**Hand-over after the customer visit: slim digital servo for model aircraft**

The customer builds wing and tail control units for a large maker of ready-to-fly models. They need a slim digital hobby servo, which turns a horn to the angle the receiver commands. They take 20,000 a year. Their own customer reopens prices every year, so they ask for a works cost of at most EUR 18, with room to fall.

**Fits and connections**
- The frame cut-out is 36.5 x 15.5 mm. There is 23 mm free below the frame's top face and 15 mm above it, horn excluded.
- Their rubber grommets need four 4.1 mm holes on 42.6 x 7.3 mm, open to the ends through 2.2 mm slots.
- Their 15 mm horns have the usual 25-tooth spline, 5.9 mm across, and an M3 screw.
- The lead leaves low, at the horn's end, and ends in the standard three-way servo plug (2.54 mm pitch). It must bear a 10 N pull.
- The supply is 4.8 to 8.4 V, nominally 7.4 V. The command pulse is 1.5 ms at centre and changes by 10 microseconds per degree.

**Performance at 7.4 V**
- Stall torque 0.56 N m, and 0.19 N m held for good.
- 60 degrees in 0.10 s, unloaded.
- 170 degrees of commanded travel. Fixed end stops must bear a stall on a full battery.
- Free play at the horn of at most 1 degree.

**Mass and surroundings**
- At most 32 g with the lead.
- It works in a closed wing at up to 45 °C, with grass dust and dew but no immersion.

How it is made, and by whom, is open.

## Design

## What the horn asks for

A full battery raises the stall torque to 0.56 × 8.4/7.4 = 0.64 N m. On a 15 mm horn that is a side pull of 0.64/0.015 = 43 N, acting together with the torque. These two size the teeth, bearings and stops.

The cut-out leaves room for a body of 36 x 15 mm. With 1.3 mm of wall beside it and 0.2 mm for bonding, the motor can be 12 mm across. A brushed motor of 12 x 12 mm gives 3.4 mN m at stall and 23,000 rpm.

- Speed: 60 degrees in 0.10 s is 100 rpm, so the ratio may be at most 230.
- Torque: at 74% efficiency, 0.56/(0.0034 × 0.74) asks for about 223.

I take 4.5 × 4.33 × 3.8 × 3 = 222, which still rounds to 0.56 N m.

## Folding a ratio of 222 into 36 mm

| Choice | Taken | Alternative | Why it loses |
|---|---|---|---|
| Stages | four | three of 6.06 each | 8 teeth at module 0.3 already need a 14.5 mm wheel; the cover is 13 mm wide inside |
| Axes | gears stacked on two pins, plus the output | all stages in a row | centres add to 29 mm; with motor and output radii, 41 mm |
| Motor | brushed | brushless | needs a three-phase driver and costs more |
| Angle sensor | potentiometer | magnetic encoder | costs more; the price outweighs track wear |
| Middle of case | aluminium | nylon | carries motor heat away poorly |

The first and third gears share the middle pin, 8.0 mm from the output. The second gear turns on an end pin 7.2 mm further on. The motor axis then lies only 0.6 mm from the end pin, so the pin cannot reach the floor. A hood over the motor pinion carries it, and the second wheel is a hat that reaches down round the hood.

The third wheel needs height where the output shaft stands. It runs in a neck of that shaft, below the upper bearing. Its tips come within 8.0 − 5.85 = 2.15 mm of the output axis, so the neck is 3.9 mm across. Torsion there is 16 × 640/(π × 3.9³) = 55 MPa.

## Teeth, from brass to hardened steel

With the losses split evenly, a full-battery stall loads the meshes as follows.

| Stage | Teeth | Module | Face, mm | Tooth force, N |
|---|---|---|---|---|
| 1 | 8:36 | 0.3 | 1.0 | 3.2 |
| 2 | 9:39 | 0.3 | 1.2 | 12 |
| 3 | 10:38 | 0.3 | 1.8 | 43 |
| 4 | 10:30 | 0.4 | 2.8 | 114 |

Module 0.3 is the finest we hob. Pinions are shifted outward by half a module against undercut, and wheels inward by the same, which keeps the centres.

At the last mesh the flank pressure is 0.418 × √(121/2.8 × 206,000 × 1.95) = 1,740 MPa, so both gears are case-hardened, for about 2,400 MPa in short stalls. Their tooth roots still have to be worked out. Stage 1 sees about 420 MPa; half-hard brass starts to yield at about 1.67 × 310 = 520 MPa, and brass is cheap to cut.

The motor pinion is pressed on its shaft. Each of the other three has teeth that run on as stubs into a toothed hole in its wheel, with 0.01 mm a side for retaining compound. A press fit could close the running bore.

## Bearings, pins and milled seats

The output runs in a shielded 6 x 10 x 3 bearing in the cover and a 4 x 9 x 2.5 bearing inside its own hub, on a post of the deck. An open upper bearing would be 0.5 mm slimmer, but the shaft hole above it would let grass dust into its balls. The tabs sit 3.5 mm up the cover: at 3 mm, a lift of 1.7 mm by the rubber grommets would bring the shaft's end 15.5 mm above the frame.

The bearings' centres are 8.05 mm apart. The lower one takes 121 × 6.1/8.05 from the teeth and 43 × 4.8/8.05 from the horn, 117 N in all, and about 176 N from teeth and lug at a stop. Its static rating is 220 N.

The middle pin is 1.5 mm across. Taken as point loads, the third gear's two tooth forces bend it with about 340 N mm, or 32 × 340/(π × 1.5³) = 1,030 MPa, so it is hardened to 60 HRC, for over 2,000 MPa. Its upper end carries about 100 N. A brass bush, which bears over 1.2 mm between its chamfer and the seat's lead-in, spreads this to 100/(3.5 × 1.2) = 24 MPa on the nylon; the bare pin over the same length would press with 56 MPa.

Stages 3 and 4 have 0.03 mm of backlash, so their centres may close by 0.03/(2 tan 20°) = 0.04 mm. A mould holds the axes to about 0.1 mm. The seats are therefore moulded with stock and milled in one set-up per moulding, with the gear axes to 0.02 mm. Two dowels set the cover over the deck, one in a hole and one in a slot.

## Stopping and sensing

A lug under the output gear meets two deck blocks at ±90 degrees, and the firmware, still to be written, has to stay within ±85. The lug bears on about 0.89 x 2.2 mm at a radius of 5.7 mm: 112 N on 1.95 mm² is 57 MPa.

The potentiometer hangs under the output. An acetal coupler joins them through the hollow post, with crush ribs at both ends to take up play.

## Heat, board and lead

The firmware also has to cut a stall to about a third of the current after 0.6 s. The winding has 7.4/1.15 = 6.4 ohm, so at 7.4 V it then sheds 0.38² × 6.4 = 0.9 W. Two cradles in the aluminium band, bonded to the motor, take this heat. The case below the frame has about 2,650 mm² of surface; at 10 W/m²K it runs some 35 K above the wing's air, or 46 K at the 1.2 W of a full battery. That is an estimate, still to be tested.

The board lies along the bottom. Motor tags and sensor pins are soldered straight into it, so the only wires are the lead's three cores. Four MOSFETs drive the motor, and a 3.3 V regulator feeds controller and sensor. Dew could bridge bare tracks, so the board is lacquered: on the motor's side before it goes in, with solder and peg holes masked, and on the open side after soldering. The lead's rubber grommet is bonded to the cores, and its inner flange takes a pull to the wall.

## Pieces for 20,000 a year

| Pieces | Material | Process and what it asks |
|---|---|---|
| Gear cover, gear deck | PA6-GF30 | injection moulded with draft; seats milled |
| Bottom cover | PA6-GF30 | injection moulded |
| Middle band | aluminium 6063-T6 | extruded, sawn, faced, notched, anodised; one constant section |
| Output gear | 16MnCr5 | metal injection moulded; neck and thread cut, teeth hardened, bearing seats ground |
| Third wheel, three pinions | 16MnCr5 | turned, hobbed, case-hardened |
| Second wheel | 42CrMo4 | turned from tempered bar, hobbed |
| First wheel, motor pinion, bushes | brass C360 | turned; gears hobbed |
| Sensor coupler | acetal | injection moulded |
| Grommet | NBR | rubber moulded |
| Board | FR4 | etched, reflowed, lacquered |
| Film, label; board pad | PET; foam | die-cut |

Motor, potentiometer, bearings, pins, dowels, screws and lead are bought.

## Building it upside down

1. The cover takes its bearing, bush and dowels, then the output gear.
2. The third gear goes down beside the output wheel and slides 4.25 mm sideways into the neck. Only then can the middle pin go in, so that pin slides into its bushes. The end pin is pressed into the cover.
3. Second gear, first gear, grease and deck follow.
4. The sensor goes in with both it and the output at mid travel, then band, motor and wired board. The board is soldered and lacquered from the open side; once the lacquer is dry, the bottom cover follows.
5. Four 1.6 x 22 screws from below clamp the stack, with 5.9 mm in the cover.

For service, the same four screws free the cover and open the gear train. The motor stays bonded in.

## Check against the brief

| Target | Verdict |
|---|---|
| Cut-out 36.5 x 15.5 mm | body met: 36.3 x 15 mm with the grommet; with the lead folded down it is 37.4 mm, so it must go in tilted, lead first: to be drawn with the frame's thickness, and tested |
| 23 mm below, 15 mm above | met: 21 and 13.3 mm with the tabs on the frame; the rubber grommets may lift them by up to 1.7 mm, and the buyer has to give their thickness |
| Grommet holes, horn fit, plug | met: 4.1 mm on 42.6 x 7.3 mm, slots 2.2 mm; 25 teeth, 5.9 mm across, M3; 2.54 mm pitch |
| Lead position | met: at the horn's end, 4 mm above the base |
| Lead pull 10 N | to be tested |
| 4.8 to 8.4 V, command pulse | to be tested once the firmware is written |
| Stall 0.56 N m | to be tested: 0.56 N m by calculation, with no margin on the assumed 74% efficiency |
| 0.19 N m for good, at 45 °C | not met yet: a third of the stall is 0.187 N m, so the firmware must allow 34% of the current. The case then nears 82 °C; the winding's heat has to be worked out against its maker's limit, and tested |
| 60 degrees in 0.10 s | not met yet: 0.097 s at full motor speed leaves only 0.003 s for run-up and the gear train's own drag. A motor with more speed and torque has to be found, and tested |
| 170 degrees | met by the stops at 180; the firmware has to keep to the 170 |
| Stops at full-battery stall | not shown: 57 MPa on the blocks, and 41 MPa of bending in the lower bearing's post. Moist PA6-GF30 breaks at about 110 MPa when cool; its strength at 80 °C and the blocks' bending have to be worked out. A hit at full speed is to be tested |
| Play 1 degree | to be tested: the last two meshes give 0.4, the whole train an estimated 0.9 |
| 32 g | not met yet: the estimate is 32 g, which leaves no margin (bought pieces 11.8, gears and bushes 8.0, band 3.6, mouldings 6.7, board, lead and small pieces about 2); to be weighed. About a gram must come out of the steel wheels' webs and the band's walls; what their strength allows has to be worked out |
| Dust and dew | to be tested: the upper bearing is shielded and the board lacquered, but no seam has a gasket |
| EUR 18 | not costed, nor is the room to fall: quotes for 20,000 a year are needed; brushed motor, potentiometer, extruded band and one-piece moulded output gear serve it |

These weak spots stay open:
- No seam has a gasket. The shaft hole leaves 0.15 mm round the spline's tips. The bearing's shields below it hold back dust, but they don't seal against water. Gaskets and a shaft seal must be added if the test with dew lets water in.
- The potentiometer's track and the motor's brushes wear. The buyer has yet to name a life.
- There is no brake, so the horn is free without power; is that allowed in the wing?
- The play estimate leaves little margin. A tolerance sum must show whether the last meshes need less backlash.

The model that follows still has the wheels and band at full weight. This holds up its release, because the mass stands right at its limit.

design.py (build123d, millimetres) builds the pieces and their assembly, and ends with product, the parts list, where each made piece names the folder of its shop programs. Its other words: bodies: what moves as one, the first standing still; joins: how the copies of a body hold; joints: a tree, each at 0 in the pose drawn; stops: copies that meet at the end of a range; couples: gears, screws, belts and cables; cables: drawn only; order: each copy with the way it comes from, and how far; show: about six seconds of the product at work; yearly: how many are made in a year; spec: the ratings, loads, sizes and flows of such a product; drives: what moves each axis; tools: tool points with their payload; tolerances: datums, sizes and fits that matter, by piece. Part 1 of 2:

FILE: design.py
"""Slim mini-class digital servo, 36 x 15 mm, with four metal spur stages and two ball bearings."""
from math import acos, cos, degrees, pi, radians, sin, tan
from typing import NamedTuple

from build123d import *


# ---------------------------------------------------------------- case stack, heights from the base
LENGTH, WIDTH, CORNER_R = 36, 15, 1
BOTTOM_H, BAND_H, DECK_H = 4, 10.5, 3
SEAM = BOTTOM_H + BAND_H + DECK_H  # top of the deck: the datum of the gear head
WALL = 1.2
DRAFT, INNER_DRAFT = 1, 0.5
LIP_T, LIP_H, LIP_DRAFT, COVER_PLAY, CORNER_PLAY, BAND_PLAY = 0.8, 0.9, 3, 0.05, 0.15, 0.15  # lips at the joints and their play a side
LEAD_IN, ROOT_R, SEAM_BREAK = 0.3, 0.3, 0.1
SCREW_X, SCREW_Y = 16.1, 5.6  # case screws
SCREW_D, SCREW_L, SCREW_HEAD_D, SCREW_HEAD_H, SCREW_PITCH = 1.6, 22, 2.8, 0.6, 0.5
SCREW_HOLE_D, PILOT_D, PILOT_DEPTH = 1.9, 1.35, 7.2
RECESS_R, RECESS_H, RECESS_DRAFT, BOTTOM_FLOOR, BOTTOM_EDGE_R = 1.5, 1.4, 8, 1, 0.3
PORT_R, PORT_SLIT, CRADLE_PLAY, CRADLE_L = 1.9, 1.1, 0.2, 6  # screw ports and motor cradles of the band
LIP_R = PORT_R + BAND_PLAY + LIP_T
DOWEL_D, DOWEL_L, DOWEL_Y, DOWEL_DEPTH, DOWEL_SLOT, DOWEL_CORE_D = 1.5, 4, 3.2, 2.1, 0.2, 1.1  # two dowels set the cover's seats over the deck's


# ---------------------------------------------------------------- gear train, heights from the seam
class Gear(NamedTuple):
    module: float
    teeth: int
    shift: float
    addendum: float = 1
    pressure_angle: float = 20
    backlash: float = 0.015
    root_fillet: float = 0  # of moulded teeth; hobbed ones take theirs from the hob

    @property
    def pitch_d(self):
        return self.module * self.teeth

    @property
    def tip_d(self):
        return self.module * (self.teeth + 2 * self.addendum + 2 * self.shift)

    @property
    def root_d(self):
        return self.module * (self.teeth - 2.5 + 2 * self.shift)


SHIFT = 0.5  # the pinions are shifted outward and topped to a land of a quarter module or more, the wheels shifted inward
FINE, COARSE = 0.3, 0.4
MOTOR_PINION, FIRST_WHEEL = Gear(FINE, 8, SHIFT, 0.85), Gear(FINE, 36, -SHIFT, backlash=0.04)
FIRST_PINION, SECOND_WHEEL = Gear(FINE, 9, SHIFT, 0.9), Gear(FINE, 39, -SHIFT, backlash=0.03)
SECOND_PINION, THIRD_WHEEL = Gear(FINE, 10, SHIFT, 0.92), Gear(FINE, 38, -SHIFT)
THIRD_PINION, OUTPUT_WHEEL = Gear(COARSE, 10, SHIFT, 0.92), Gear(COARSE, 30, -SHIFT, root_fillet=0.2)
STAGES = [(MOTOR_PINION, FIRST_WHEEL), (FIRST_PINION, SECOND_WHEEL), (SECOND_PINION, THIRD_WHEEL), (THIRD_PINION, OUTPUT_WHEEL)]
CENTRES = [(pinion.pitch_d + wheel.pitch_d) / 2 for pinion, wheel in STAGES]
RATIOS = [wheel.teeth / pinion.teeth for pinion, wheel in STAGES]

OUTPUT_X = 6.4
MIDDLE_X = OUTPUT_X - CENTRES[3]
END_X = MIDDLE_X - CENTRES[2]
MOTOR_X = MIDDLE_X - CENTRES[0]

PIN_D, MIDDLE_PIN_L, END_PIN_L, END_PIN_Z = 1.5, 11.8, 8.8, 2.7
PIN_GRIP, PIN_SLIP, DOWEL_SLIP, PIN_BOSS_D = 0.01, 0.005, 0.02, 3.4  # end pin and dowels are tight in the cover and slide into the deck; the middle pin slides into both its bushes
BUSH_D, BUSH_L, BUSH_GRIP, BUSH_PROUD, BUSH_CHAMFER, BUSH_BOSS_D = 3.5, 1.8, 0.03, 0.15, 0.15, 5.6  # brass bushes spread the middle pin's load in the nylon
FIRST_BORE, GEAR_BORE = 1.53, 1.51
STUB_PLAY = 0.01  # a side: a pinion's stub teeth slide into its wheel and are set in retaining compound, so that its bore keeps its size
FIRST_MINOR_D, SECOND_MINOR_D, THIRD_MINOR_D = 2.5, 2.8, 3.7  # the teeth in each wheel's hole stop short of the fillets at its pinion's root
STUB_CHAMFER, BORE_CHAMFER, FLOAT = 0.15, 0.1, 0.05
FIRST_Z, FIRST_FACE, FIRST_PINION_L, FIRST_STUB_D = 0.3, 1, 2.9, 3
SECOND_Z, SECOND_FACE, SECOND_PINION_L, SECOND_STUB_D = 1.65, 1.2, 4.45, 3.2
HOOD_D, HOOD_H, HOOD_ROOF_Z, HOOD_BORE_D, HOOD_THRUST_D, WHEEL_ROOM = 5.7, 4.1, 1.8, 3.9, 2.4, 0.2
HAT_D, HAT_BORE_D, HAT_PLATE, HAT_CHAMFER = 7.8, 6.2, 1.2, 0.2
HAT_DEPTH = HOOD_H + FLOAT - SECOND_Z
THIRD_Z, THIRD_FACE, THIRD_PINION_L, THIRD_STUB_D = FIRST_Z + FIRST_PINION_L + FLOAT, 1.8, 5.25, 4.3
MOTOR_PINION_Z, MOTOR_PINION_L, MOTOR_PINION_BORE = -0.3, 1.8, 0.985
SECOND_TOP, THIRD_TOP = SECOND_Z + HAT_DEPTH + SECOND_PINION_L, THIRD_Z + THIRD_PINION_L
LOWER_BUSH_Z, UPPER_BUSH_Z, END_BOSS_Z = FIRST_Z - FLOAT - BUSH_L, THIRD_TOP + FLOAT, SECOND_TOP + 2 * FLOAT

# ---------------------------------------------------------------- output gear, heights from its lower end
OUTPUT_Z = 1.7
HUB_D, HUB_H, OUTPUT_FACE = 10.4, 1.8, 2.8
NECK_D, NECK_L, NECK_R, COLLAR_D, COLLAR_H = 3.9, 2.5, 0.5, 6.8, 0.6  # the third wheel runs in the neck, under the upper bearing
LOWER_BEARING, UPPER_BEARING = (4, 9, 2.5), (6, 10, 3)  # 684 and MR106ZZ: bore, outside, width
HOUSING_GRIP, RECESS_GRIP, RING_SLIP, RING_RELIEF, RELIEF_D = 0.02, 0.01, 0.01, 0.2, 7.9  # outer rings are pressed in, and inner rings slide on (g6)
SEAT_D, RECESS_D = UPPER_BEARING[0] - RING_SLIP, LOWER_BEARING[1] - RECESS_GRIP
HOUSING_D, POST_SEAT_D = UPPER_BEARING[1] - HOUSING_GRIP, LOWER_BEARING[0] - RING_SLIP
SPLINE, SPLINE_D, SPLINE_CHAMFER = Gear(0.22, 25, 0.35, 1, 30, 0), 5.9, 0.35  # 25T servo horn spline, 5.9 across
OUTPUT_L = 15.1
HORN_THREAD, HORN_PITCH, HORN_THREAD_L, HORN_DRILL_L, HORN_SINK_D = 3, 0.5, 5, 6, 3.5  # M3 horn screw
SLOT_W, SLOT_L, SLOT_DEPTH, SLOT_CHAMFER = 1.2, 3.2, 1.4, 0.2
LUG_W, LUG_REACH, LUG_DROP, TRAVEL = 2.4, 6.15, 0.6, 90
NECK_Z = HUB_H + OUTPUT_FACE
SEAT_Z = NECK_Z + NECK_L + COLLAR_H
SPLINE_Z = SEAT_Z + UPPER_BEARING[2]
SLOT_Z = LOWER_BEARING[2] + RING_RELIEF

# ---------------------------------------------------------------- gear cover, heights from the seam
COVER_WALL, COVER_CORNER_R = 1, 1.7
TAB_Z, TAB_T, TAB_SPAN, TAB_R, TAB_EDGE_R, TAB_ROOT_R = 3.5, 2.3, 48.6, 1, 0.2, 0.5
MOUNT_X, MOUNT_Y, MOUNT_D, MOUNT_SLOT, SLOT_CORNER_R = 42.6, 7.3, 4.1, 2.2, 0.35
SHOULDER_Z, RAMP_X, RAMP_Z, LEDGE_X0, LEDGE_X1, LEDGE_Z, RIM_R, RAMP_R = 8.5, -10.1, 10.9, -9.6, 9.2, 11.7, 0.4, 0.5
CROWN_X, CROWN_L, CROWN_W, CROWN_Z, CROWN_FOOT_L, CROWN_DRAFT, CROWN_R, CROWN_FOOT_R = -0.55, 27.1, 12.8, 12.4, 31.1, 3, 0.3, 0.3
BOSS_D, BOSS_Z, BOSS_R, SHAFT_HOLE_D = 12, 13.4, 0.2, 6.2
PAD_X, PAD_L, PAD_R, PAD_TOP = -7.1, 8.6, 0.6, 12.9
LABEL_L, LABEL_W, LABEL_R, LABEL_T, LABEL_GAP = 7.4, 11.5, 0.5, 0.1, 0.1
END_PLAY, RING_ROOM = 0.1, 0.1
HOUSING_Z, HOUSING_TOP = OUTPUT_Z + SEAT_Z, OUTPUT_Z + SPLINE_Z + END_PLAY

# ---------------------------------------------------------------- motor, sensor and deck, heights from the seam
MOTOR_D, MOTOR_L, MOTOR_Z, NOSE_D, NOSE_H, MOTOR_SHAFT_D, GLUE_GAP = 12, 12, -2.3, 4, 1.2, 1, 0.05
PEG_D, PEG_L, PEG_PLAY, MOTOR_PEG_X = 1, 0.7, 0.1, -4  # one peg clocks the motor by a hole in its face, and two locate the board
TAG_PITCH, TAG_W, TAG_T, TAG_L = 8, 1, 0.25, 1.5
RIB_T = 0.9
POST_D, POST_FOOT_D, POST_TOP, COUPLER_HOLE_D = 4.9, 6.2, 4.2, 2.4
STOP_L, STOP_W, STOP_Y = 5, 2, 5.3  # the two blocks that the lug meets
POT_W, POT_H, POT_Z, POT_BUSH_D, POT_BUSH_H, POT_PLAY = 9.5, 4, -4.5, 5, 0.8, 0.05
POT_SHAFT_D, POT_SHAFT_FLAT, POT_SHAFT_L = 2.5, 1.9, 2.2
POT_PIN_PITCH, POT_PIN_Y, POT_PIN_W, POT_PIN_T, POT_PIN_L = 2, 4.7, 0.5, 0.25, 7.4  # its three pins reach down through the board
POT_WALL_L, POT_WALL_Z, POT_RIB_PITCH = 8, -6.5, 3
POT_SCREW_X, POT_SCREW_L, POT_SCREW_HEAD_D, POT_SCREW_BOSS_D, POT_NIP = 6.5, 4, 4.8, 3.3, 0.15  # the bosses end short, so both heads bear on the potentiometer, each over a rib
PILLAR_X, PILLAR_Y, PILLAR_D, TIE_L = 12.3, 3.6, 1.8, 1.9  # two pillars seat the board at the lead's end
COUPLER_Z, SOCKET_D, SOCKET_H, SOCKET_DEPTH, STEM_D, COUPLER_L, TONGUE_L, GATE_FLAT = -3.6, 4.4, 2.25, 1.45, 2.2, 9.25, 1.6, 0.55
COUPLER_PLAY, CRUSH_R, CRUSH, CRUSH_PITCH = 0.05, 0.25, 0.045, 1.1  # four crush ribs at each end take up the play, so that the sensor has no lost motion

# ---------------------------------------------------------------- board and lead, heights from the base
BOARD_L, BOARD_W, BOARD_T, BOARD_CORNER_R, TAG_HOLE_D = 30, 12, 0.8, 3.1, 1.3
FILM_T, FILM_D, FILM_NOTCH = 0.2, 11.8, 3
BOARD_TOP = SEAM + MOTOR_Z - MOTOR_L - FILM_T
FOAM_X, FOAM_L, FOAM_W, FOAM_T = -2.5, 23, 5, 1.8  # squeezed by a third, it holds the board against motor and pillars
REST_L, REST_Y, REST_PLAY = 2.4, 3, 0.15  # two rests under the pillars
CORE_D, WIRE_HOLE_D, POT_HOLE_D = 1.1, 0.7, 0.85
LEAD_PAD_X, LEAD_PAD_PITCH = 13.3, 1.6
NOTCH_W, NOTCH_H, GROMMET_W, GROMMET_H = 4.6, 2.8, 4.9, 3.3  # the notch squeezes the rubber round the cores by a fifth
FLANGE_T, FLANGE_W, FLANGE_H, BOOT_L, BOOT_W, BOOT_H, BOOT_TAPER = 1.5, 5.2, 4.2, 0.3, 5.6, 3.8, 15  # the boot is low enough for a cut-out of 36.5 x 15.5
PLUG_L, PLUG_W, PLUG_T, PLUG_PITCH, PLUG_KEY = 14, 7.9, 2.6, 2.54, 0.7  # JR servo plug for a 2.54 mm header
COIL_X, COIL_Y, COIL_R, COIL_START, COIL_TURNS, LEAD_BEND_R, PLUG_TAIL = 20, 22, 9, -15, 29 / 12, 4.5, 11

UP = (Align.CENTER, Align.CENTER, Align.MIN)
DOWN = (Align.CENTER, Align.CENTER, Align.MAX)
SCREWS = [(sx * SCREW_X, sy * SCREW_Y) for sx in (-1, 1) for sy in (-1, 1)]
DOWELS = [(side * SCREW_X, DOWEL_Y) for side in (-1, 1)]
POT_SCREWS = [(OUTPUT_X + POT_SCREW_X, 0), (OUTPUT_X - POT_SCREW_X, POT_RIB_PITCH)]  # the second stands aside to clear the motor
PILLARS = [(PILLAR_X, side * PILLAR_Y) for side in (-1, 1)]


# ================================================================ shared sketches
def level(z):
    return Plane.XY.offset(z)


def heading(angle):
    return Vector(cos(radians(angle)), sin(radians(angle)), 0)


def drafted(sketch, amount, angle):
    """A sketch extruded along z, with its sides leaning in by the angle."""
    solids = []
    for region in sketch.faces():
        with BuildPart() as solid:
            extrude(region, amount=amount, dir=(0, 0, 1))
            sides = [face for face in solid.faces() if abs(face.normal_at().Z) < 0.5]
            draft(sides, Plane(region.center(), z_dir=(0, 0, amount)), angle)
        solids.append(solid.part)
    return solids


def corner_blocks(radius, z=0):
    """The four corners of the case, each rounded about its screw."""
    with BuildSketch(level(z)) as blocks:
        with GridLocations(2 * (SCREW_X - radius) + 10, 2 * (SCREW_Y - radius) + 10, 2, 2):
            RectangleRounded(10, 10, radius)
    return blocks.sketch


def inside(wall, corner_r, z=0, dowel_r=0):
    """The room within the walls and between the four screw corners, two of which may reach on round the dowels."""
    with BuildSketch(level(z)) as room:
        Rectangle(LENGTH - 2 * wall, WIDTH - 2 * wall)
        add(corner_blocks(corner_r), mode=Mode.SUBTRACT)
        if dowel_r:
            with Locations((0, DOWEL_Y - dowel_r + 5)):
                with GridLocations(2 * (SCREW_X - dowel_r) + 10, 0, 2, 1):
                    RectangleRounded(10, 10, dowel_r, mode=Mode.SUBTRACT)
    return room.sketch


def spigot(outline, height):
    """A plug of that outline, drafted and with a lead-in at its tip."""
    with BuildPart() as plug:
        add(drafted(outline, height, LIP_DRAFT))
        chamfer(plug.edges().group_by(Axis.Z)[-1 if height > 0 else 0], LEAD_IN)
    return plug.part


def band_lips(z, height):
    """Four lips that enter the band round its screw ports."""
    with BuildPart() as lips:
        add(spigot(inside(WALL + BAND_PLAY, PORT_R + BAND_PLAY, z), height))
        add(drafted(inside(WALL, LIP_R, z), height, -LIP_DRAFT), mode=Mode.SUBTRACT)
    return lips.part


def toothed(gear, z=0, tip_d=None, play=0.0):
    """Involute teeth, one of them on +x; tip_d cuts them down to stubs, and play widens them all round."""
    angle = radians(gear.pressure_angle)
    base_r, root_r, tip_r = gear.pitch_d / 2 * cos(angle), gear.root_d / 2 + play, gear.tip_d / 2
    foot_r = base_r if base_r > root_r + gear.module / 10 else root_r
    thickness = gear.module * (pi / 2 + 2 * gear.shift * tan(angle)) - gear.backlash + 2 * play

    def point(pitches, side, r):
        roll = acos(min(base_r / r, 1))
        half = thickness / gear.pitch_d + (tan(angle) - angle) - (tan(roll) - roll)
        at = 2 * pi * pitches / gear.teeth + side * half
        return r * cos(at), r * sin(at)

    with BuildLine() as tooth:
        for side in (-1, 1):
            ThreePointArc(*(point(0, side, r) for r in (foot_r, (2 * foot_r + tip_r) / 3, tip_r)))
            if foot_r > root_r:
                Line(point(0, side, root_r), point(0, side, foot_r))
        ThreePointArc(point(0, -1, tip_r), point(0, 0, tip_r), point(0, 1, tip_r))
        ThreePointArc(point(0, 1, root_r), point(0.5, 0, root_r), point(1, -1, root_r))
    with BuildSketch(level(z)) as teeth:
        make_face([edge.rotate(Axis.Z, 360 * k / gear.teeth) for k in range(gear.teeth) for edge in tooth.edges()])
        if gear.root_fillet:
            fillet(teeth.vertices().sort_by_distance((0, 0, 0))[:2 * gear.teeth], gear.root_fillet)
        if tip_d:
            Circle(tip_d / 2 + play, mode=Mode.INTERSECT)
    return teeth.sketch


def tooth_gaps(gear, z=0):
    """All that lies outside a gear's teeth."""
    with BuildSketch(level(z)) as gaps:
        Circle(gear.tip_d)
        add(toothed(gear._replace(addendum=gear.addendum + 0.05)), mode=Mode.SUBTRACT)
    return gaps.sketch


def stub_hole(gear, stub_d, minor_d, z=0):
    """The toothed hole that takes a pinion's stubs: it bears on their flanks and tips, and is clear at their roots."""
    with BuildSketch(level(z)) as hole:
        add(toothed(gear, tip_d=stub_d, play=STUB_PLAY))
        Circle(minor_d / 2)
    return hole.sketch


def half_section(*points):
    """A section of (radius, z) points, to be revolved about z."""
    with BuildSketch(Plane.XZ) as section:
        Polygon(*points, align=None)
    return section.sketch


def blind_hole(d, mouth, floor, lead=LEAD_IN, stock=0):
    """Section of a hole along z, with a lead-in at its mouth; stock is left on its wall and floor."""
    way = 1 if floor > mouth else -1
    r, floor = d / 2 - stock, floor - way * stock
    return half_section((0, mouth), (d / 2 + lead / 2, mouth), (r, mouth + way * (lead + 2 * stock)), (r, floor), (0, floor))


def revolved(section):
    with BuildPart() as solid:
        revolve(section, Axis.Z)
    return solid.part


# ================================================================ case
def cover_side_view(roof=0.0):
    """The cover seen from the side: shoulders, ramps and the ledge between them, lowered by roof."""
    top = [(LENGTH / 2, SHOULDER_Z), (LEDGE_X1, LEDGE_Z), (LEDGE_X0 + 2 * roof, LEDGE_Z), (RAMP_X, RAMP_Z), (-LENGTH / 2, SHOULDER_Z)]
    with BuildSketch(Plane.XZ) as view:
        Polygon((-LENGTH / 2, 0), (LENGTH / 2, 0), *[(x, z - roof) for x, z in top], align=None)
        if not roof:
            fillet(view.vertices().filter_by_position(Axis.X, RAMP_X, LEDGE_X1), RAMP_R)
    return view.sketch


def crown_width(z):
    return CROWN_W + 2 * (CROWN_Z - z) * tan(radians(CROWN_DRAFT))


def gear_room(wall, roof, corner_r):
    """The hollow of the gear cover, before its bosses go in."""
    with BuildPart() as room:
        extrude(cover_side_view(roof), amount=WIDTH, both=True)
        for z, length in ((SHOULDER_Z, CROWN_FOOT_L), (CROWN_Z, CROWN_L)):
            with BuildSketch(level(z - roof)):
                with Locations((CROWN_X, 0)):
                    Rectangle(length - 1.5 * roof, crown_width(z) - 2 * wall)
        loft()
        add(drafted(inside(wall, corner_r, 0, corner_r), CROWN_Z, INNER_DRAFT), mode=Mode.INTERSECT)
    return room.part


def cover_outside():
    with BuildPart() as shell:
        with BuildSketch():
            RectangleRounded(LENGTH, WIDTH, CORNER_R)
        extrude(amount=TAB_Z)
        with BuildSketch(level(TAB_Z), mode=Mode.PRIVATE) as plan:
            RectangleRounded(LENGTH, WIDTH, CORNER_R)
        walls = drafted(plan.sketch, CROWN_Z - TAB_Z, INNER_DRAFT)
        add(walls)
        extrude(cover_side_view(), amount=WIDTH, both=True, mode=Mode.INTERSECT)
        rim = [e for e in shell.edges() if e.bounding_box().min.Z > SHOULDER_Z - RIM_R and (abs(e.center().Y) > SCREW_Y or abs(e.center().X) > SCREW_X)]
        fillet(rim, RIM_R)
    with BuildPart() as crown:
        for z, length in ((SHOULDER_Z, CROWN_FOOT_L), (CROWN_Z, CROWN_L)):
            with BuildSketch(level(z)):
                with Locations((CROWN_X, 0)):
                    Rectangle(length, crown_width(z))
        loft()
        fillet([e for e in crown.edges() if e.center().Z > SHOULDER_Z + CROWN_R], CROWN_R)
    with BuildPart() as tabs:  # flush with the sides
        with BuildSketch(level(TAB_Z), mode=Mode.PRIVATE) as plan:
            RectangleRounded(TAB_SPAN, WIDTH, TAB_R)
            with GridLocations(MOUNT_X, MOUNT_Y, 2, 2):
                Circle(MOUNT_D / 2, mode=Mode.SUBTRACT)
            with GridLocations(TAB_SPAN, MOUNT_Y, 2, 2):
                Rectangle(TAB_SPAN - MOUNT_X, MOUNT_SLOT, mode=Mode.SUBTRACT)
            fillet([v for v in plan.vertices() if abs(abs(abs(v.Y) - MOUNT_Y / 2) - MOUNT_SLOT / 2) < 0.01], SLOT_CORNER_R)
        add(drafted(plan.sketch, TAB_T, INNER_DRAFT))
        fillet(tabs.edges().group_by(Axis.Z)[-1], TAB_EDGE_R)
    with BuildPart() as pads:  # the label's pad is flush with the crown's sides
        pad_z = CROWN_Z - 2 * CROWN_R
        with BuildSketch(level(pad_z), mode=Mode.PRIVATE) as label_pad:
            with Locations((PAD_X, 0)):
                RectangleRounded(PAD_L, crown_width(pad_z), PAD_R)
        with BuildSketch(level(pad_z), mode=Mode.PRIVATE) as shaft_boss:
            with Locations((OUTPUT_X, 0)):
                Circle(BOSS_D / 2)
        for plan, top in ((label_pad, PAD_TOP), (shaft_boss, BOSS_Z)):  # the higher one comes last
            add(drafted(plan.sketch, top - pad_z, CROWN_DRAFT))
            fillet(pads.edges().group_by(Axis.Z)[-1], BOSS_R)
        with BuildSketch(level(PAD_TOP)):
            with Locations((PAD_X, 0)):
                RectangleRounded(LABEL_L + LABEL_GAP, LABEL_W + LABEL_GAP, LABEL_R)
        extrude(amount=-LABEL_T, mode=Mode.SUBTRACT)
    with BuildPart() as roots:  # blends from the end walls into the tabs
        with Locations((0, 0, TAB_Z)):
            Box(TAB_SPAN, 2 * WIDTH, TAB_T, align=UP)
        add(walls)
        fillet(roots.edges(Select.NEW).group_by(Axis.Z)[-1], TAB_ROOT_R)
        with Locations((0, 0, TAB_Z + TAB_T)):
            Box(TAB_SPAN, WIDTH - 2.5 * TAB_EDGE_R, TAB_ROOT_R, align=UP, mode=Mode.INTERSECT)
    with BuildPart() as outside:
        add(shell.part)
        add(crown.part)
        fillet(outside.edges(Select.NEW), CROWN_FOOT_R)
        add([tabs.part, roots.part, pads.part])
    return outside.part


def make_gear_cover(stock=0):
    """With stock, the moulding before its seats are milled."""
    bush_mouth = UPPER_BUSH_Z + BUSH_PROUD
    with BuildPart() as room:
        add(gear_room(COVER_WALL, WALL, COVER_CORNER_R))
        with BuildSketch(level(HOUSING_Z), mode=Mode.PRIVATE) as housing:  # tied to both walls
            with Locations((OUTPUT_X, 0)):
                Circle(BOSS_D / 2)
                Rectangle(BOSS_D / 2 + RIB_T, WIDTH)
                Rectangle(LENGTH / 2, BOSS_D / 2, align=(Align.MIN, Align.CENTER))
        add(drafted(housing.sketch, BOSS_Z - HOUSING_Z, -INNER_DRAFT), mode=Mode.SUBTRACT)
        for x, d, z in ((MIDDLE_X, BUSH_BOSS_D, bush_mouth), (END_X, PIN_BOSS_D, END_BOSS_Z - stock)):
            with BuildSketch(level(z), mode=Mode.PRIVATE) as boss:
                with Locations((x, 0)):
                    Circle(d / 2)
            add(drafted(boss.sketch, BOSS_Z - z, -DRAFT), mode=Mode.SUBTRACT)
        with BuildSketch(level(HOUSING_Z), mode=Mode.PRIVATE) as ribs:
            with Locations((END_X, 0)):
                Rectangle(CENTRES[2], RIB_T, align=(Align.MIN, Align.CENTER))
            with Locations((MIDDLE_X, 0)):
                Rectangle(RIB_T, WIDTH)
        add(drafted(ribs.sketch, BOSS_Z - HOUSING_Z, -DRAFT), mode=Mode.SUBTRACT)
    with BuildPart() as cover:
        add(cover_outside())
        add(room.part, mode=Mode.SUBTRACT)
        with Locations((OUTPUT_X, 0, 0)):
            add(revolved(blind_hole(HOUSING_D, HOUSING_Z, HOUSING_TOP, stock=stock)), mode=Mode.SUBTRACT)
            with Locations((0, 0, HOUSING_TOP - stock)):  # only the outer ring may touch
                Cylinder(UPPER_BEARING[1] / 2 - 0.7, RING_ROOM + stock, align=UP, mode=Mode.SUBTRACT)
                Cylinder(SHAFT_HOLE_D / 2, BOSS_Z, align=UP, mode=Mode.SUBTRACT)
        with Locations((MIDDLE_X, 0, 0)):
            add(revolved(blind_hole(BUSH_D - BUSH_GRIP, bush_mouth, UPPER_BUSH_Z + BUSH_L, stock=stock)), mode=Mode.SUBTRACT)
        with Locations((END_X, 0, 0)):
            add(revolved(blind_hole(PIN_D - PIN_GRIP, END_BOSS_Z - stock, END_PIN_Z + END_PIN_L, LEAD_IN + stock, stock)), mode=Mode.SUBTRACT)
        with Locations(*DOWELS):
            add(revolved(blind_hole(DOWEL_D - PIN_GRIP, 0, DOWEL_DEPTH, stock=stock)), mode=Mode.SUBTRACT)
            Cylinder(DOWEL_CORE_D / 2, PILOT_DEPTH, align=UP, mode=Mode.SUBTRACT)
        with Locations(*SCREWS):
            add(revolved(blind_hole(PILOT_D, 0, PILOT_DEPTH, SCREW_PITCH)), mode=Mode.SUBTRACT)
    return cover.part


def hood_bore():
    """Section of the motor's pilot and of the room for its pinion."""
    pilot_r, pilot_top = NOSE_D / 2 + 0.01, MOTOR_Z + NOSE_H + RING_ROOM
    return half_section((0, MOTOR_Z), (pilot_r + LEAD_IN / 2, MOTOR_Z), (pilot_r, MOTOR_Z + LEAD_IN), (pilot_r, pilot_top), (HOOD_BORE_D / 2, pilot_top),
                        (HOOD_BORE_D / 2 - (HOOD_ROOF_Z - pilot_top) * tan(radians(LIP_DRAFT)), HOOD_ROOF_Z), (0, HOOD_ROOF_Z))


def coupler_bore():
    """Section of the potentiometer's pilot and of the coupler's way through the post."""
    pilot_r, lean = POT_BUSH_D / 2 + POT_PLAY, tan(radians(INNER_DRAFT))
    return half_section((0, POT_Z), (pilot_r + LEAD_IN / 2, POT_Z), (pilot_r, POT_Z + LEAD_IN), (pilot_r + (POT_Z + WALL) * lean, -WALL),
                        (COUPLER_HOLE_D / 2 + (POST_TOP + WALL) * lean, -WALL), (COUPLER_HOLE_D / 2, POST_TOP), (0, POST_TOP))


def peg():
    """A locating peg that points down from z = 0."""
    return revolved(half_section((0, 0), (PEG_D / 2, 0), (PEG_D / 2, LEAD_IN - PEG_L), (PEG_D / 2 - LEAD_IN / 2, -PEG_L), (0, -PEG_L)))


def make_gear_deck(stock=0):
    """With stock, the moulding before its seats are milled."""
    boss_end, pillar_end, bush_mouth = POT_Z - POT_H + POT_NIP, BOARD_TOP - SEAM, LOWER_BUSH_Z + BUSH_L - BUSH_PROUD
    lip_r, first_wheel_room = COVER_CORNER_R + CORNER_PLAY, FIRST_WHEEL.tip_d / 2 + WHEEL_ROOM
    with BuildPart() as deck:
        with BuildSketch(level(-DECK_H), mode=Mode.PRIVATE) as plan:
            RectangleRounded(LENGTH, WIDTH, CORNER_R)
        add(drafted(plan.sketch, DECK_H, INNER_DRAFT))
        chamfer(deck.edges().group_by(Axis.Z)[-1], SEAM_BREAK)
        with BuildSketch(level(-DECK_H), mode=Mode.PRIVATE) as pockets:
            add(inside(WALL, LIP_R))
            with Locations((MOTOR_X, 0)):
                Circle(MOTOR_D / 2 + GLUE_GAP + RIB_T, mode=Mode.SUBTRACT)
                Rectangle(LENGTH, WIDTH, align=(Align.MAX, Align.CENTER), mode=Mode.SUBTRACT)
            fillet(pockets.vertices().group_by(Axis.X)[0], 0.5)
            with Locations((MOTOR_X, 0)):
                Circle(MOTOR_D / 2 + GLUE_GAP)
            with Locations((WALL - LENGTH / 2, 0)):
                RectangleRounded(2 * LIP_T, 2 * (SCREW_Y - LIP_R - FLOAT), 0.5, align=(Align.MIN, Align.CENTER))
        add(drafted(pockets.sketch, DECK_H - WALL, DRAFT), mode=Mode.SUBTRACT)
        fillet(deck.edges().filter_by_position(Axis.Z, -WALL - 0.01, -WALL + 0.01), ROOT_R)
        # underside: seats of motor, potentiometer and board
        with BuildSketch(level(MOTOR_Z), mode=Mode.PRIVATE) as motor_seat:  # pilot boss, cross ribs and the boss of the lower bush
            with Locations((MOTOR_X, 0)):
                Circle(NOSE_D / 2 + RIB_T)
                Rectangle(MOTOR_D + RIB_T, RIB_T)
                Rectangle(RIB_T, MOTOR_D + RIB_T)
            with Locations((MOTOR_X + MOTOR_PEG_X, 0)):
                Rectangle(3 * PEG_D, 1.5 * PEG_D)
            with Locations((MIDDLE_X, 0)):
                Circle(BUSH_BOSS_D / 2)
        add(drafted(motor_seat.sketch, -MOTOR_Z - WALL, -DRAFT))
        add(band_lips(-DECK_H, -LIP_H))
        with BuildSketch(level(POT_Z), mode=Mode.PRIVATE) as pot_seat:  # a ring, and three ribs from wall to wall
            with Locations((OUTPUT_X, 0)):
                Circle(POT_BUSH_D / 2 + RIB_T)
                with GridLocations(0, POT_RIB_PITCH, 1, 3):
                    Rectangle(POT_W + RIB_T, RIB_T)
        add(drafted(pot_seat.sketch, -POT_Z - WALL, -DRAFT))
        with BuildSketch(level(POT_WALL_Z), mode=Mode.PRIVATE) as pot_walls:
            with Locations((OUTPUT_X, 0)):
                with GridLocations(POT_W + 2 * POT_PLAY + RIB_T, 0, 2, 1):
                    Rectangle(RIB_T, POT_WALL_L)
        add(drafted(pot_walls.sketch, -POT_WALL_Z - WALL, -INNER_DRAFT))
        for places, d, end in ((POT_SCREWS, POT_SCREW_BOSS_D, boss_end), (PILLARS, PILLAR_D, pillar_end), (DOWELS, PIN_BOSS_D, -DECK_H)):
            with BuildSketch(level(end), mode=Mode.PRIVATE) as bosses:
                with Locations(*places):
                    Circle(d / 2)
            add(drafted(bosses.sketch, -end - WALL, -INNER_DRAFT))
        with BuildSketch(level(-DECK_H - LIP_H / 2), mode=Mode.PRIVATE) as ties:  # from each pillar to its corner
            with Locations((PILLAR_X, 0)):
                with GridLocations(0, 2 * PILLAR_Y + RIB_T, 1, 2):
                    Rectangle(TIE_L, RIB_T, align=(Align.MIN, Align.CENTER))
        add(drafted(ties.sketch, DECK_H + LIP_H / 2 - WALL, -DRAFT))
        with Locations((MOTOR_X + MOTOR_PEG_X, 0, MOTOR_Z), *[(x, y, pillar_end) for x, y in PILLARS]):
            add(peg())
        # top: lip, hood, stops and post
        add(spigot(inside(COVER_WALL + COVER_PLAY, lip_r, 0, lip_r), LIP_H))
        with BuildSketch(mode=Mode.PRIVATE) as floor:
            add(inside(COVER_WALL + COVER_PLAY + LIP_T, lip_r + LIP_T, 0, lip_r + LIP_T))
            with Locations((MIDDLE_X, 0)):
                Circle(first_wheel_room)
        add(drafted(floor.sketch, LIP_H, -LIP_DRAFT), mode=Mode.SUBTRACT)
        with BuildSketch(mode=Mode.PRIVATE) as hood:  # carries the end pin over the motor pinion
            with Locations((END_X, 0)):
                Circle(HOOD_D / 2)
            with Locations((MIDDLE_X, 0)):
                Circle(first_wheel_room, mode=Mode.SUBTRACT)
            fillet(hood.vertices().group_by(Axis.X)[-1], 0.3)
        add(drafted(hood.sketch, HOOD_H - LEAD_IN, INNER_DRAFT))
        with BuildSketch(mode=Mode.PRIVATE) as stops:
            with Locations((OUTPUT_X - (LUG_W + STOP_L) / 2, 0)):
                with GridLocations(0, 2 * STOP_Y, 1, 2):
                    Rectangle(STOP_L, STOP_W)
            for x, r in ((OUTPUT_X, HUB_D / 2 + WHEEL_ROOM), (MIDDLE_X, first_wheel_room)):
                with Locations((x, 0)):
                    Circle(r, mode=Mode.SUBTRACT)
        add(drafted(stops.sketch, OUTPUT_Z + HUB_H - WHEEL_ROOM, INNER_DRAFT))
        with Locations((END_X, 0, HOOD_H - LEAD_IN)):
            Cylinder(HOOD_THRUST_D / 2, LEAD_IN + stock, align=UP)
        with Locations((MIDDLE_X, 0, 0)):
            Cylinder(BUSH_BOSS_D / 2, bush_mouth, align=UP)
        for d, height in ((POST_FOOT_D, OUTPUT_Z - LEAD_IN), (POST_D, OUTPUT_Z + stock)):  # foot and shoulder of the lower bearing's post
            with BuildSketch(mode=Mode.PRIVATE) as tier:
                with Locations((OUTPUT_X, 0)):
                    Circle(d / 2)
                with Locations((MIDDLE_X, 0)):
                    Circle(first_wheel_room, mode=Mode.SUBTRACT)
            add(drafted(tier.sketch, height, DRAFT))
        with Locations((OUTPUT_X, 0, 0)):
            seat_r = POST_SEAT_D / 2
            add(revolved(half_section((0, OUTPUT_Z), (seat_r + stock, OUTPUT_Z), (seat_r + stock, POST_TOP - LEAD_IN - 2 * stock), (seat_r - LEAD_IN / 2, POST_TOP), (0, POST_TOP))))
            add(revolved(coupler_bore()), mode=Mode.SUBTRACT)
        # holes
        with Locations((MOTOR_X, 0, 0)):
            add(revolved(hood_bore()), mode=Mode.SUBTRACT)
        with Locations((MIDDLE_X, 0, 0)):
            add(revolved(blind_hole(BUSH_D - BUSH_GRIP, bush_mouth, LOWER_BUSH_Z, stock=stock)), mode=Mode.SUBTRACT)
        with Locations((END_X, 0, 0)):
            add(revolved(blind_hole(PIN_D + PIN_SLIP, HOOD_H + stock, END_PIN_Z - 2 * FLOAT, LEAD_IN + stock, stock)), mode=Mode.SUBTRACT)
        with Locations(*DOWELS):
            add(revolved(blind_hole(DOWEL_D + DOWEL_SLIP, 0, -DOWEL_DEPTH, stock=stock)), mode=Mode.SUBTRACT)
        if not stock:  # the far dowel only clocks: its hole is milled out to a slot
            with BuildSketch():
                with Locations(DOWELS[0]):
                    SlotCenterToCenter(DOWEL_SLOT, DOWEL_D + DOWEL_SLIP)
            extrude(amount=-DOWEL_DEPTH, mode=Mode.SUBTRACT)
        with Locations(*POT_SCREWS):
            add(revolved(blind_hole(PILOT_D, boss_end, -WALL)), mode=Mode.SUBTRACT)
        with Locations(*SCREWS):
            Hole(SCREW_HOLE_D / 2)
    return deck.part


def band_section():
    with BuildSketch() as bore:
        add(inside(WALL, PORT_R))
        with Locations((MOTOR_X, 0)):
            with GridLocations(0, WIDTH, 1, 2):
                Rectangle(CRADLE_L, 4 * WALL, mode=Mode.SUBTRACT)
            Circle(MOTOR_D / 2 + CRADLE_PLAY)
        fillet([v for v in bore.vertices() if abs(v.Y) > SCREW_Y + 0.1 or abs(v.X) > SCREW_X + 0.1 or abs(abs(v.X - MOTOR_X) - CRADLE_L / 2) < 0.01], 0.3)
        for x, y in SCREWS:
            with Locations((x, y)):
                Circle(SCREW_HOLE_D / 2)
                Rectangle(PORT_R + PORT_SLIT, PORT_SLIT, rotation=(135 if x > 0 else 45) * (-1 if y > 0 else 1), align=(Align.MIN, Align.CENTER))
    with BuildSketch() as section:
        RectangleRounded(LENGTH, WIDTH, CORNER_R)
        add(bore.sketch, mode=Mode.SUBTRACT)
    return section.sketch


def make_middle_band():
    with BuildPart() as band:
        extrude(band_section(), amount=BAND_H)
        with Locations((LENGTH / 2, 0, 0)):  # upper half of the lead's notch
            Box(4 * WALL, NOTCH_W, NOTCH_H, mode=Mode.SUBTRACT)
    return band.part


def lead_notch():
    """Lower half of the lead's notch, seen along the lead."""
    with BuildSketch(Plane.YZ.offset(LENGTH / 2 - 2 * WALL)) as notch:
        with Locations((0, BOTTOM_H)):
            Trapezoid(NOTCH_W, NOTCH_H / 2, 90 - LIP_DRAFT, rotation=180, align=(Align.CENTER, Align.MIN))
    return notch.sketch


def make_bottom_cover():
    with BuildPart() as cover:
        with BuildSketch(level(BOTTOM_H), mode=Mode.PRIVATE) as plan:
            RectangleRounded(LENGTH, WIDTH, CORNER_R)
        add(drafted(plan.sketch, -BOTTOM_H, DRAFT))
        add(drafted(corner_blocks(RECESS_R, RECESS_H), -RECESS_H, -RECESS_DRAFT), mode=Mode.SUBTRACT)
        recess_rims = [e for e in cover.edges() if e.center().Z < RECESS_H + 0.01 and (abs(e.center().X) > LENGTH / 2 - 0.5 or abs(e.center().Y) > WIDTH / 2 - 0.5)]
        fillet([*recess_rims, *[e for e in cover.edges().group_by(Axis.Z)[0] if e not in recess_rims]], BOTTOM_EDGE_R)
        # inside
        add(drafted(inside(WALL, LIP_R, BOTTOM_H), BOTTOM_FLOOR - BOTTOM_H, DRAFT), mode=Mode.SUBTRACT)
        fillet(cover.faces().filter_by(Plane.XY).filter_by_position(Axis.Z, BOTTOM_FLOOR - 0.01, BOTTOM_FLOOR + 0.01).edges(), ROOT_R)
        with BuildSketch(level(BOARD_TOP - BOARD_T - REST_PLAY), mode=Mode.PRIVATE) as rests:
            with Locations((PILLAR_X + REST_PLAY, 0)):
                with GridLocations(0, REST_Y + (WIDTH - WALL) / 2, 1, 2):
                    Rectangle(REST_L, (WIDTH - WALL) / 2 - REST_Y)
        add(drafted(rests.sketch, BOTTOM_FLOOR - (BOARD_TOP - BOARD_T - REST_PLAY), -DRAFT))
        add(band_lips(BOTTOM_H, LIP_H))
        extrude(lead_notch(), amount=4 * WALL, mode=Mode.SUBTRACT)
        with Locations(*SCREWS):
            Hole(SCREW_HOLE_D / 2)
    return cover.part


def make_label():
    with BuildPart() as label:
        with BuildSketch():
            RectangleRounded(LABEL_L, LABEL_W, LABEL_R)
        extrude(amount=LABEL_T)
    return label.part


# ================================================================ gears
def output_outline():
    """Outside of the output gear as (radius, z), from its lower end up."""
    seat_r, spline_r = SEAT_D / 2, SPLINE_D / 2
    return [(HUB_D / 2 - 0.2, 0), (HUB_D / 2, 0.2), (HUB_D / 2, HUB_H), (OUTPUT_WHEEL.tip_d / 2, HUB_H), (OUTPUT_WHEEL.tip_d / 2, NECK_Z),
            (NECK_D / 2, NECK_Z), (NECK_D / 2, NECK_Z + NECK_L), (COLLAR_D / 2, NECK_Z + NECK_L), (COLLAR_D / 2, SEAT_Z),
            (seat_r, SEAT_Z), (seat_r, SPLINE_Z), (spline_r, SPLINE_Z + LEAD_IN), (spline_r, OUTPUT_L - SPLINE_CHAMFER), (spline_r - SPLINE_CHAMFER, OUTPUT_L)]


def make_output_gear():
    with BuildPart() as gear:
        with BuildSketch(Plane.XZ) as section:
            Polygon((0, 0), *output_outline(), (0, OUTPUT_L), align=None)
            fillet(section.vertices().filter_by_position(Axis.X, NECK_D / 2 - 0.01, NECK_D / 2 + 0.01), NECK_R)
        revolve(axis=Axis.Z)
        for teeth, z0, z1 in ((OUTPUT_WHEEL, HUB_H, NECK_Z), (SPLINE, SPLINE_Z + LEAD_IN, OUTPUT_L)):
            extrude(tooth_gaps(teeth, z0), amount=z1 - z0, mode=Mode.SUBTRACT)
        with Locations((0, 0, OUTPUT_L)):
            CounterSinkHole(HORN_THREAD / 2, HORN_SINK_D / 2, HORN_THREAD_L, 90)
            Hole((HORN_THREAD - HORN_PITCH) / 2, HORN_DRILL_L)
        # stop lug, bearing recess and drive slot
        with BuildSketch(level(HUB_H), mode=Mode.PRIVATE) as lug:
            with Locations((LUG_REACH, 0)):
                Rectangle(LUG_REACH - RECESS_D / 2 - LEAD_IN, LUG_W, align=(Align.MAX, Align.CENTER))
        add(drafted(lug.sketch, -HUB_H - LUG_DROP, INNER_DRAFT))
        revolve(blind_hole(RECESS_D, 0, LOWER_BEARING[2]), Axis.Z, mode=Mode.SUBTRACT)
        Cylinder(RELIEF_D / 2, SLOT_Z, align=UP, mode=Mode.SUBTRACT)
        with BuildSketch(level(SLOT_Z)):
            SlotOverall(SLOT_L, SLOT_W)
        extrude(amount=SLOT_DEPTH, mode=Mode.SUBTRACT)
        chamfer(gear.faces().filter_by(Plane.XY).filter_by_position(Axis.Z, SLOT_Z - 0.01, SLOT_Z + 0.01)[0].inner_wires()[0].edges(), SLOT_CHAMFER)
    return gear.part


def pinion_outline(gear, length, stub_d, stub_l):
    """Outside of a pinion as (radius, z), from its stub end up."""
    return [(stub_d / 2 - STUB_CHAMFER, 0), (stub_d / 2, LEAD_IN), (stub_d / 2, stub_l), (gear.tip_d / 2, stub_l), (gear.tip_d / 2, length)]


def pinion(gear, length, stub_d, stub_l, bore=GEAR_BORE):
    """A pinion whose teeth run on as stubs into its wheel; the stub end is at z = 0."""
    bore_r = bore / 2
    with BuildPart() as part:
        revolve(half_section((bore_r, BORE_CHAMFER), (bore_r + BORE_CHAMFER, 0), *pinion_outline(gear, length, stub_d, stub_l),
                             (bore_r + BORE_CHAMFER, length), (bore_r, length - BORE_CHAMFER)), Axis.Z)
        extrude(tooth_gaps(gear), amount=length, mode=Mode.SUBTRACT)
    return part.part


def wheel(gear, face, mate, stub_d, minor_d):
    """A flat wheel with a toothed hole for the stubs of its pinion."""
    with BuildPart() as part:
        extrude(toothed(gear), amount=face)
        extrude(stub_hole(mate, stub_d, minor_d), amount=face, mode=Mode.SUBTRACT)
    return part.part


def make_motor_pinion():
    with BuildPart() as part:
        extrude(toothed(MOTOR_PINION), amount=MOTOR_PINION_L)
        Hole(MOTOR_PINION_BORE / 2)
        chamfer(part.faces().sort_by(Axis.Z)[0].inner_wires()[0].edges(), BORE_CHAMFER)
    return part.part


def make_first_wheel():
    return wheel(FIRST_WHEEL, FIRST_FACE, FIRST_PINION, FIRST_STUB_D, FIRST_MINOR_D)


def make_first_pinion():
    return pinion(FIRST_PINION, FIRST_PINION_L, FIRST_STUB_D, FIRST_FACE, FIRST_BORE)


def make_second_wheel():
    with BuildPart() as part:
        extrude(toothed(SECOND_WHEEL), amount=SECOND_FACE)
        Cylinder(HAT_D / 2, HAT_DEPTH + HAT_PLATE, align=UP)
        chamfer(part.edges().group_by(Axis.Z)[-1], HAT_CHAMFER)
        Cylinder(HAT_BORE_D / 2, HAT_DEPTH, align=UP, mode=Mode.SUBTRACT)
        extrude(stub_hole(SECOND_PINION, SECOND_STUB_D, SECOND_MINOR_D, HAT_DEPTH), amount=HAT_PLATE, mode=Mode.SUBTRACT)
    return part.part


def make_second_pinion():
    return pinion(SECOND_PINION, SECOND_PINION_L, SECOND_STUB_D, HAT_PLATE)


def make_third_wheel():
    return wheel(THIRD_WHEEL, THIRD_FACE, THIRD_PINION, THIRD_STUB_D, THIRD_MINOR_D)


def make_third_pinion():
    return pinion(THIRD_PINION, THIRD_PINION_L, THIRD_STUB_D, THIRD_FACE)


def make_pin_bush():
    with BuildPart() as bush:
        Cylinder(BUSH_D / 2, BUSH_L, align=UP)
        chamfer(bush.edges().filter_by(GeomType.CIRCLE), BUSH_CHAMFER)
        Hole((PIN_D + PIN_SLIP) / 2)
        chamfer(bush.edges().filter_by(GeomType.CIRCLE).group_by(SortBy.RADIUS)[0], BORE_CHAMFER)
    return bush.part


# ================================================================ sensor drive, board and lead
def d_section(z, play=0.0):
    """The potentiometer's flatted shaft."""
    with BuildSketch(level(z)) as section:
        Circle(POT_SHAFT_D / 2 + play)
        with Locations((POT_SHAFT_FLAT - POT_SHAFT_D / 2 + play, 0)):
            Rectangle(POT_SHAFT_D, POT_SHAFT_D, align=(Align.MIN, Align.CENTER), mode=Mode.SUBTRACT)
    return section.sketch


def crush_rib(length):
    """A round rib with a lead-in at its top."""
    return revolved(half_section((0, 0), (CRUSH_R, 0), (CRUSH_R, length - LEAD_IN), (CRUSH_R / 3, length), (0, length)))


def make_sensor_coupler():
    rib_r, rib_x = POT_SHAFT_D / 2 + CRUSH_R - CRUSH, POT_SHAFT_FLAT - POT_SHAFT_D / 2 + CRUSH_R - CRUSH
    with BuildPart() as coupler:
        revolve(half_section((0, 0), (SOCKET_D / 2, 0), (SOCKET_D / 2 - SOCKET_H * tan(radians(DRAFT)), SOCKET_H), (STEM_D / 2, SOCKET_H),
                             (STEM_D / 2 - (COUPLER_L - SOCKET_H) * tan(radians(INNER_DRAFT)), COUPLER_L), (0, COUPLER_L)), Axis.Z)
        with Locations(*[(0, side * ((SLOT_W + STEM_D) / 2 - COUPLER_PLAY), COUPLER_L) for side in (-1, 1)]):
            Box(2 * STEM_D, STEM_D, TONGUE_L, align=DOWN, mode=Mode.SUBTRACT)
        chamfer(coupler.edges().group_by(Axis.Z)[-1].filter_by(Axis.X), 0.2)
        with BuildSketch(mode=Mode.PRIVATE) as flat:  # sinks the gate's vestige
            with Locations((SOCKET_D / 2, 0)):
                Rectangle(2 * GATE_FLAT, SOCKET_D)
        add(drafted(flat.sketch, SOCKET_H, -DRAFT), mode=Mode.SUBTRACT)
        extrude(d_section(0, COUPLER_PLAY), amount=SOCKET_DEPTH, mode=Mode.SUBTRACT)
        chamfer(coupler.faces().sort_by(Axis.Z)[0].inner_wires()[0].edges(), 0.15)
        with Locations(Location((0, 0, SOCKET_DEPTH), (180, 0, 0))):
            with Locations(*[(rib_x, side * CRUSH_PITCH / 2) for side in (-1, 1)], *[heading(side * 135) * rib_r for side in (-1, 1)]):
                add(crush_rib(SOCKET_DEPTH - LEAD_IN / 2))
        with Locations((0, 0, COUPLER_L - TONGUE_L)):
            with GridLocations(CRUSH_PITCH, SLOT_W + 2 * (CRUSH - CRUSH_R), 2, 2):
                add(crush_rib(TONGUE_L - LEAD_IN))
    return coupler.part


MOTOR_TAGS = [(MOTOR_X, side * TAG_PITCH / 2) for side in (-1, 1)]
LEAD_PADS = [(LEAD_PAD_X, k * LEAD_PAD_PITCH) for k in (-1, 0, 1)]
SENSOR_PADS = [(OUTPUT_X + k * POT_PIN_PITCH, POT_PIN_Y) for k in (-1, 0, 1)]


def board_outline():
    with BuildSketch() as outline:
        Rectangle(BOARD_L, BOARD_W)
        add(corner_blocks(BOARD_CORNER_R), mode=Mode.SUBTRACT)
    return outline.sketch


def make_control_board():
    with BuildPart() as board:
        extrude(board_outline(), amount=BOARD_T)
        with Locations(*MOTOR_TAGS):
            Hole(TAG_HOLE_D / 2)
        with Locations(*LEAD_PADS):
            Hole(WIRE_HOLE_D / 2)
        with Locations(*SENSOR_PADS):
            Hole(POT_HOLE_D / 2)
        with Locations(*PILLARS):
            Hole((PEG_D + PEG_PLAY) / 2)
    return board.part


def film_outline():
    with BuildSketch() as outline:
        Circle(FILM_D / 2)
        with GridLocations(0, FILM_D, 1, 2):
            SlotCenterToCenter(FILM_D - TAG_PITCH, FILM_NOTCH, rotation=90, mode=Mode.SUBTRACT)
    return outline.sketch


def make_insulating_film():
    with BuildPart() as film:
        extrude(film_outline(), amount=FILM_T)
    return film.part


def make_board_pad():
    with BuildPart() as pad:
        with BuildSketch():
            RectangleRounded(FOAM_L, FOAM_W, 1)
        extrude(amount=FOAM_T)
    return pad.part


def lead_slot():
    with BuildSketch(Plane.YZ) as slot:
        SlotOverall(3 * CORE_D, CORE_D)
    return slot.sketch


def make_lead_grommet():
    """It is bonded on the lead, so that its flange takes a pull to the case's wall. Its origin lies on the outside of the case."""
    with BuildPart() as grommet:
        with BuildSketch(Plane.YZ):
            RectangleRounded(BOOT_W, BOOT_H, 0.8)
        extrude(amount=BOOT_L, taper=BOOT_TAPER)
        with BuildSketch(Plane.YZ):
            Rectangle(GROMMET_W, GROMMET_H)
        extrude(amount=-WALL)
        with BuildSketch(Plane.YZ.offset(-WALL)):
            RectangleRounded(FLANGE_W, FLANGE_H, 0.4)
        extrude(amount=-FLANGE_T)
        extrude(lead_slot(), amount=BOOT_W, both=True, mode=Mode.SUBTRACT)
    return grommet.part


# ================================================================ bought parts
def dowel(d, length):
    with BuildPart() as pin:
        Cylinder(d / 2, length, align=UP)
        chamfer(pin.edges().filter_by(GeomType.CIRCLE), d / 10)
    return pin.part


def make_middle_pin():
    return dowel(PIN_D, MIDDLE_PIN_L)


def make_end_pin():
    return dowel(PIN_D, END_PIN_L)


def make_dowel():
    return dowel(DOWEL_D, DOWEL_L)


def inner_ring(bore, outside, width):
    with BuildPart() as ring:
        Cylinder(bore / 2 + (outside - bore) / 8, width, align=UP)
        Hole(bore / 2)
    return ring.part


def outer_ring(bore, outside, width):
    """The outer ring, with the balls and their cage as a recessed band"""
    ring_t = (outside - bore) / 8
    with BuildPart() as ring:
        Cylinder(outside / 2, width, align=UP)
        chamfer(ring.edges().filter_by(GeomType.CIRCLE), 0.1)
        with Locations((0, 0, 0), (0, 0, width)):
            Cylinder(outside / 2 - ring_t, 0.4, mode=Mode.SUBTRACT)
        Hole(bore / 2 + ring_t + 0.02)
    return ring.part


def make_upper_bearing_inner_ring():
    return inner_ring(*UPPER_BEARING)


def make_upper_bearing_outer_ring():
    return outer_ring(*UPPER_BEARING)


def make_lower_bearing_inner_ring():
    return inner_ring(*LOWER_BEARING)


def make_lower_bearing_outer_ring():
    return outer_ring(*LOWER_BEARING)

def make_motor():
    """The front face lies on z = 0."""
    with BuildPart() as can:
        Cylinder(MOTOR_D / 2, MOTOR_L, align=DOWN)
        fillet(can.edges().filter_by(GeomType.CIRCLE), 0.4)
        Cylinder(NOSE_D / 2, NOSE_H, align=UP)
        chamfer(can.edges().group_by(Axis.Z)[-1], 0.15)
        with Locations((0, 0, -MOTOR_L)):
            with GridLocations(0, TAG_PITCH, 1, 2):
                Box(TAG_W, TAG_T, TAG_L, align=DOWN)
        with Locations((0, 0, NOSE_H)):
            Hole(MOTOR_SHAFT_D / 2 + 0.02, MOTOR_L)
        with Locations((MOTOR_PEG_X, 0, 0)):
            Hole((PEG_D + PEG_PLAY) / 2, PEG_L + LEAD_IN)
    return can.part


def make_motor_rotor():
    with BuildPart() as shaft:
        with Locations((0, 0, NOSE_H - MOTOR_L + FLOAT)):
            Cylinder(MOTOR_SHAFT_D / 2, MOTOR_PINION_Z + MOTOR_PINION_L - MOTOR_Z - NOSE_H + MOTOR_L - FLOAT, align=UP)
        chamfer(shaft.edges().group_by(Axis.Z)[-1], 0.1)
    return shaft.part


def make_potentiometer():
    """The front face lies on z = 0."""
    with BuildPart() as body:
        with BuildSketch():
            RectangleRounded(POT_W, POT_W, 1)
        extrude(amount=-POT_H)
        Cylinder(POT_BUSH_D / 2, POT_BUSH_H, align=UP)
        with Locations((0, POT_PIN_Y, -POT_H / 2)):
            with GridLocations(POT_PIN_PITCH, 0, 3, 1):
                Box(POT_PIN_W, POT_PIN_T, POT_H / 2 + POT_PIN_L, align=DOWN)
        with Locations((0, 0, POT_BUSH_H)):
            Hole(POT_SHAFT_D / 2 + 0.02, POT_H)
    return body.part


def make_potentiometer_shaft():
    with BuildPart() as shaft:
        with Locations((0, 0, POT_BUSH_H)):
            Cylinder(POT_SHAFT_D / 2, POT_H - FLOAT, align=DOWN)
        extrude(d_section(POT_BUSH_H), amount=POT_SHAFT_L - POT_BUSH_H)
    return shaft.part


def screw(length, head_d):
    """A thread-forming screw with a low cross-recessed head."""
    with BuildPart() as part:
        Cylinder(head_d / 2, SCREW_HEAD_H, align=UP)
        fillet(part.edges().group_by(Axis.Z)[-1], SCREW_HEAD_H / 2)
        Cylinder(SCREW_D / 2, length, align=DOWN)
        chamfer(part.edges().group_by(Axis.Z)[0], 0.25)
        with BuildSketch(level(SCREW_HEAD_H)):
            Rectangle(SCREW_D, 0.4)
            Rectangle(0.4, SCREW_D)
        extrude(amount=-0.45, mode=Mode.SUBTRACT)
    return part.part


def make_case_screw():
    return screw(SCREW_L, SCREW_HEAD_D)


def make_sensor_screw():
    return screw(POT_SCREW_L, POT_SCREW_HEAD_D)


def make_lead_plug():
    """The cores enter at x = 0."""
    with BuildPart() as plug:
        Box(PLUG_L, PLUG_W, PLUG_T, align=(Align.MIN, Align.CENTER, Align.MIN))
        chamfer(plug.edges().filter_by(Axis.X).group_by(Axis.Z)[0], PLUG_KEY)
        with Locations((PLUG_L, 0, PLUG_T / 2)):
            with GridLocations(0, PLUG_PITCH, 1, 3):
                Box(PLUG_L, 1, 1, mode=Mode.SUBTRACT)
        with Locations((0, 0, PLUG_T / 2)):
            with GridLocations(0, PLUG_PITCH, 1, 3):
                Box(2, 1.6, 1.6, mode=Mode.SUBTRACT)
        with Locations((PLUG_L / 2, 0, PLUG_T)):
            with GridLocations(0, PLUG_PITCH, 1, 3):
                Box(4, 1.5, 0.6, mode=Mode.SUBTRACT)
    return plug.part


# ================================================================ places
def meshing(driver, turn, toward, follower):
    """The turn of a gear that meshes with one at the given turn; toward is the direction from that one to it."""
    phase = (toward - turn) * driver.teeth / 360 % 1
    return toward + 180 - (0.5 - phase) * 360 / follower.teeth


THIRD_TURN = meshing(OUTPUT_WHEEL, 0, 180, THIRD_PINION)
SECOND_TURN = meshing(THIRD_WHEEL, THIRD_TURN, 180, SECOND_PINION)
FIRST_TURN = meshing(SECOND_WHEEL, SECOND_TURN, 0, FIRST_PINION)
MOTOR_TURN = meshing(FIRST_WHEEL, FIRST_TURN, 180, MOTOR_PINION)


def head(x, z, turn=0):
    """A place in the gear head, z measured from the seam."""
    return Location((x, 0, SEAM + z), (0, 0, turn))


COIL_END = COIL_START + 360 * COIL_TURNS
PLUG_AT = Vector(COIL_X, COIL_Y, 0) + heading(COIL_END) * COIL_R + heading(COIL_END + 90) * PLUG_TAIL
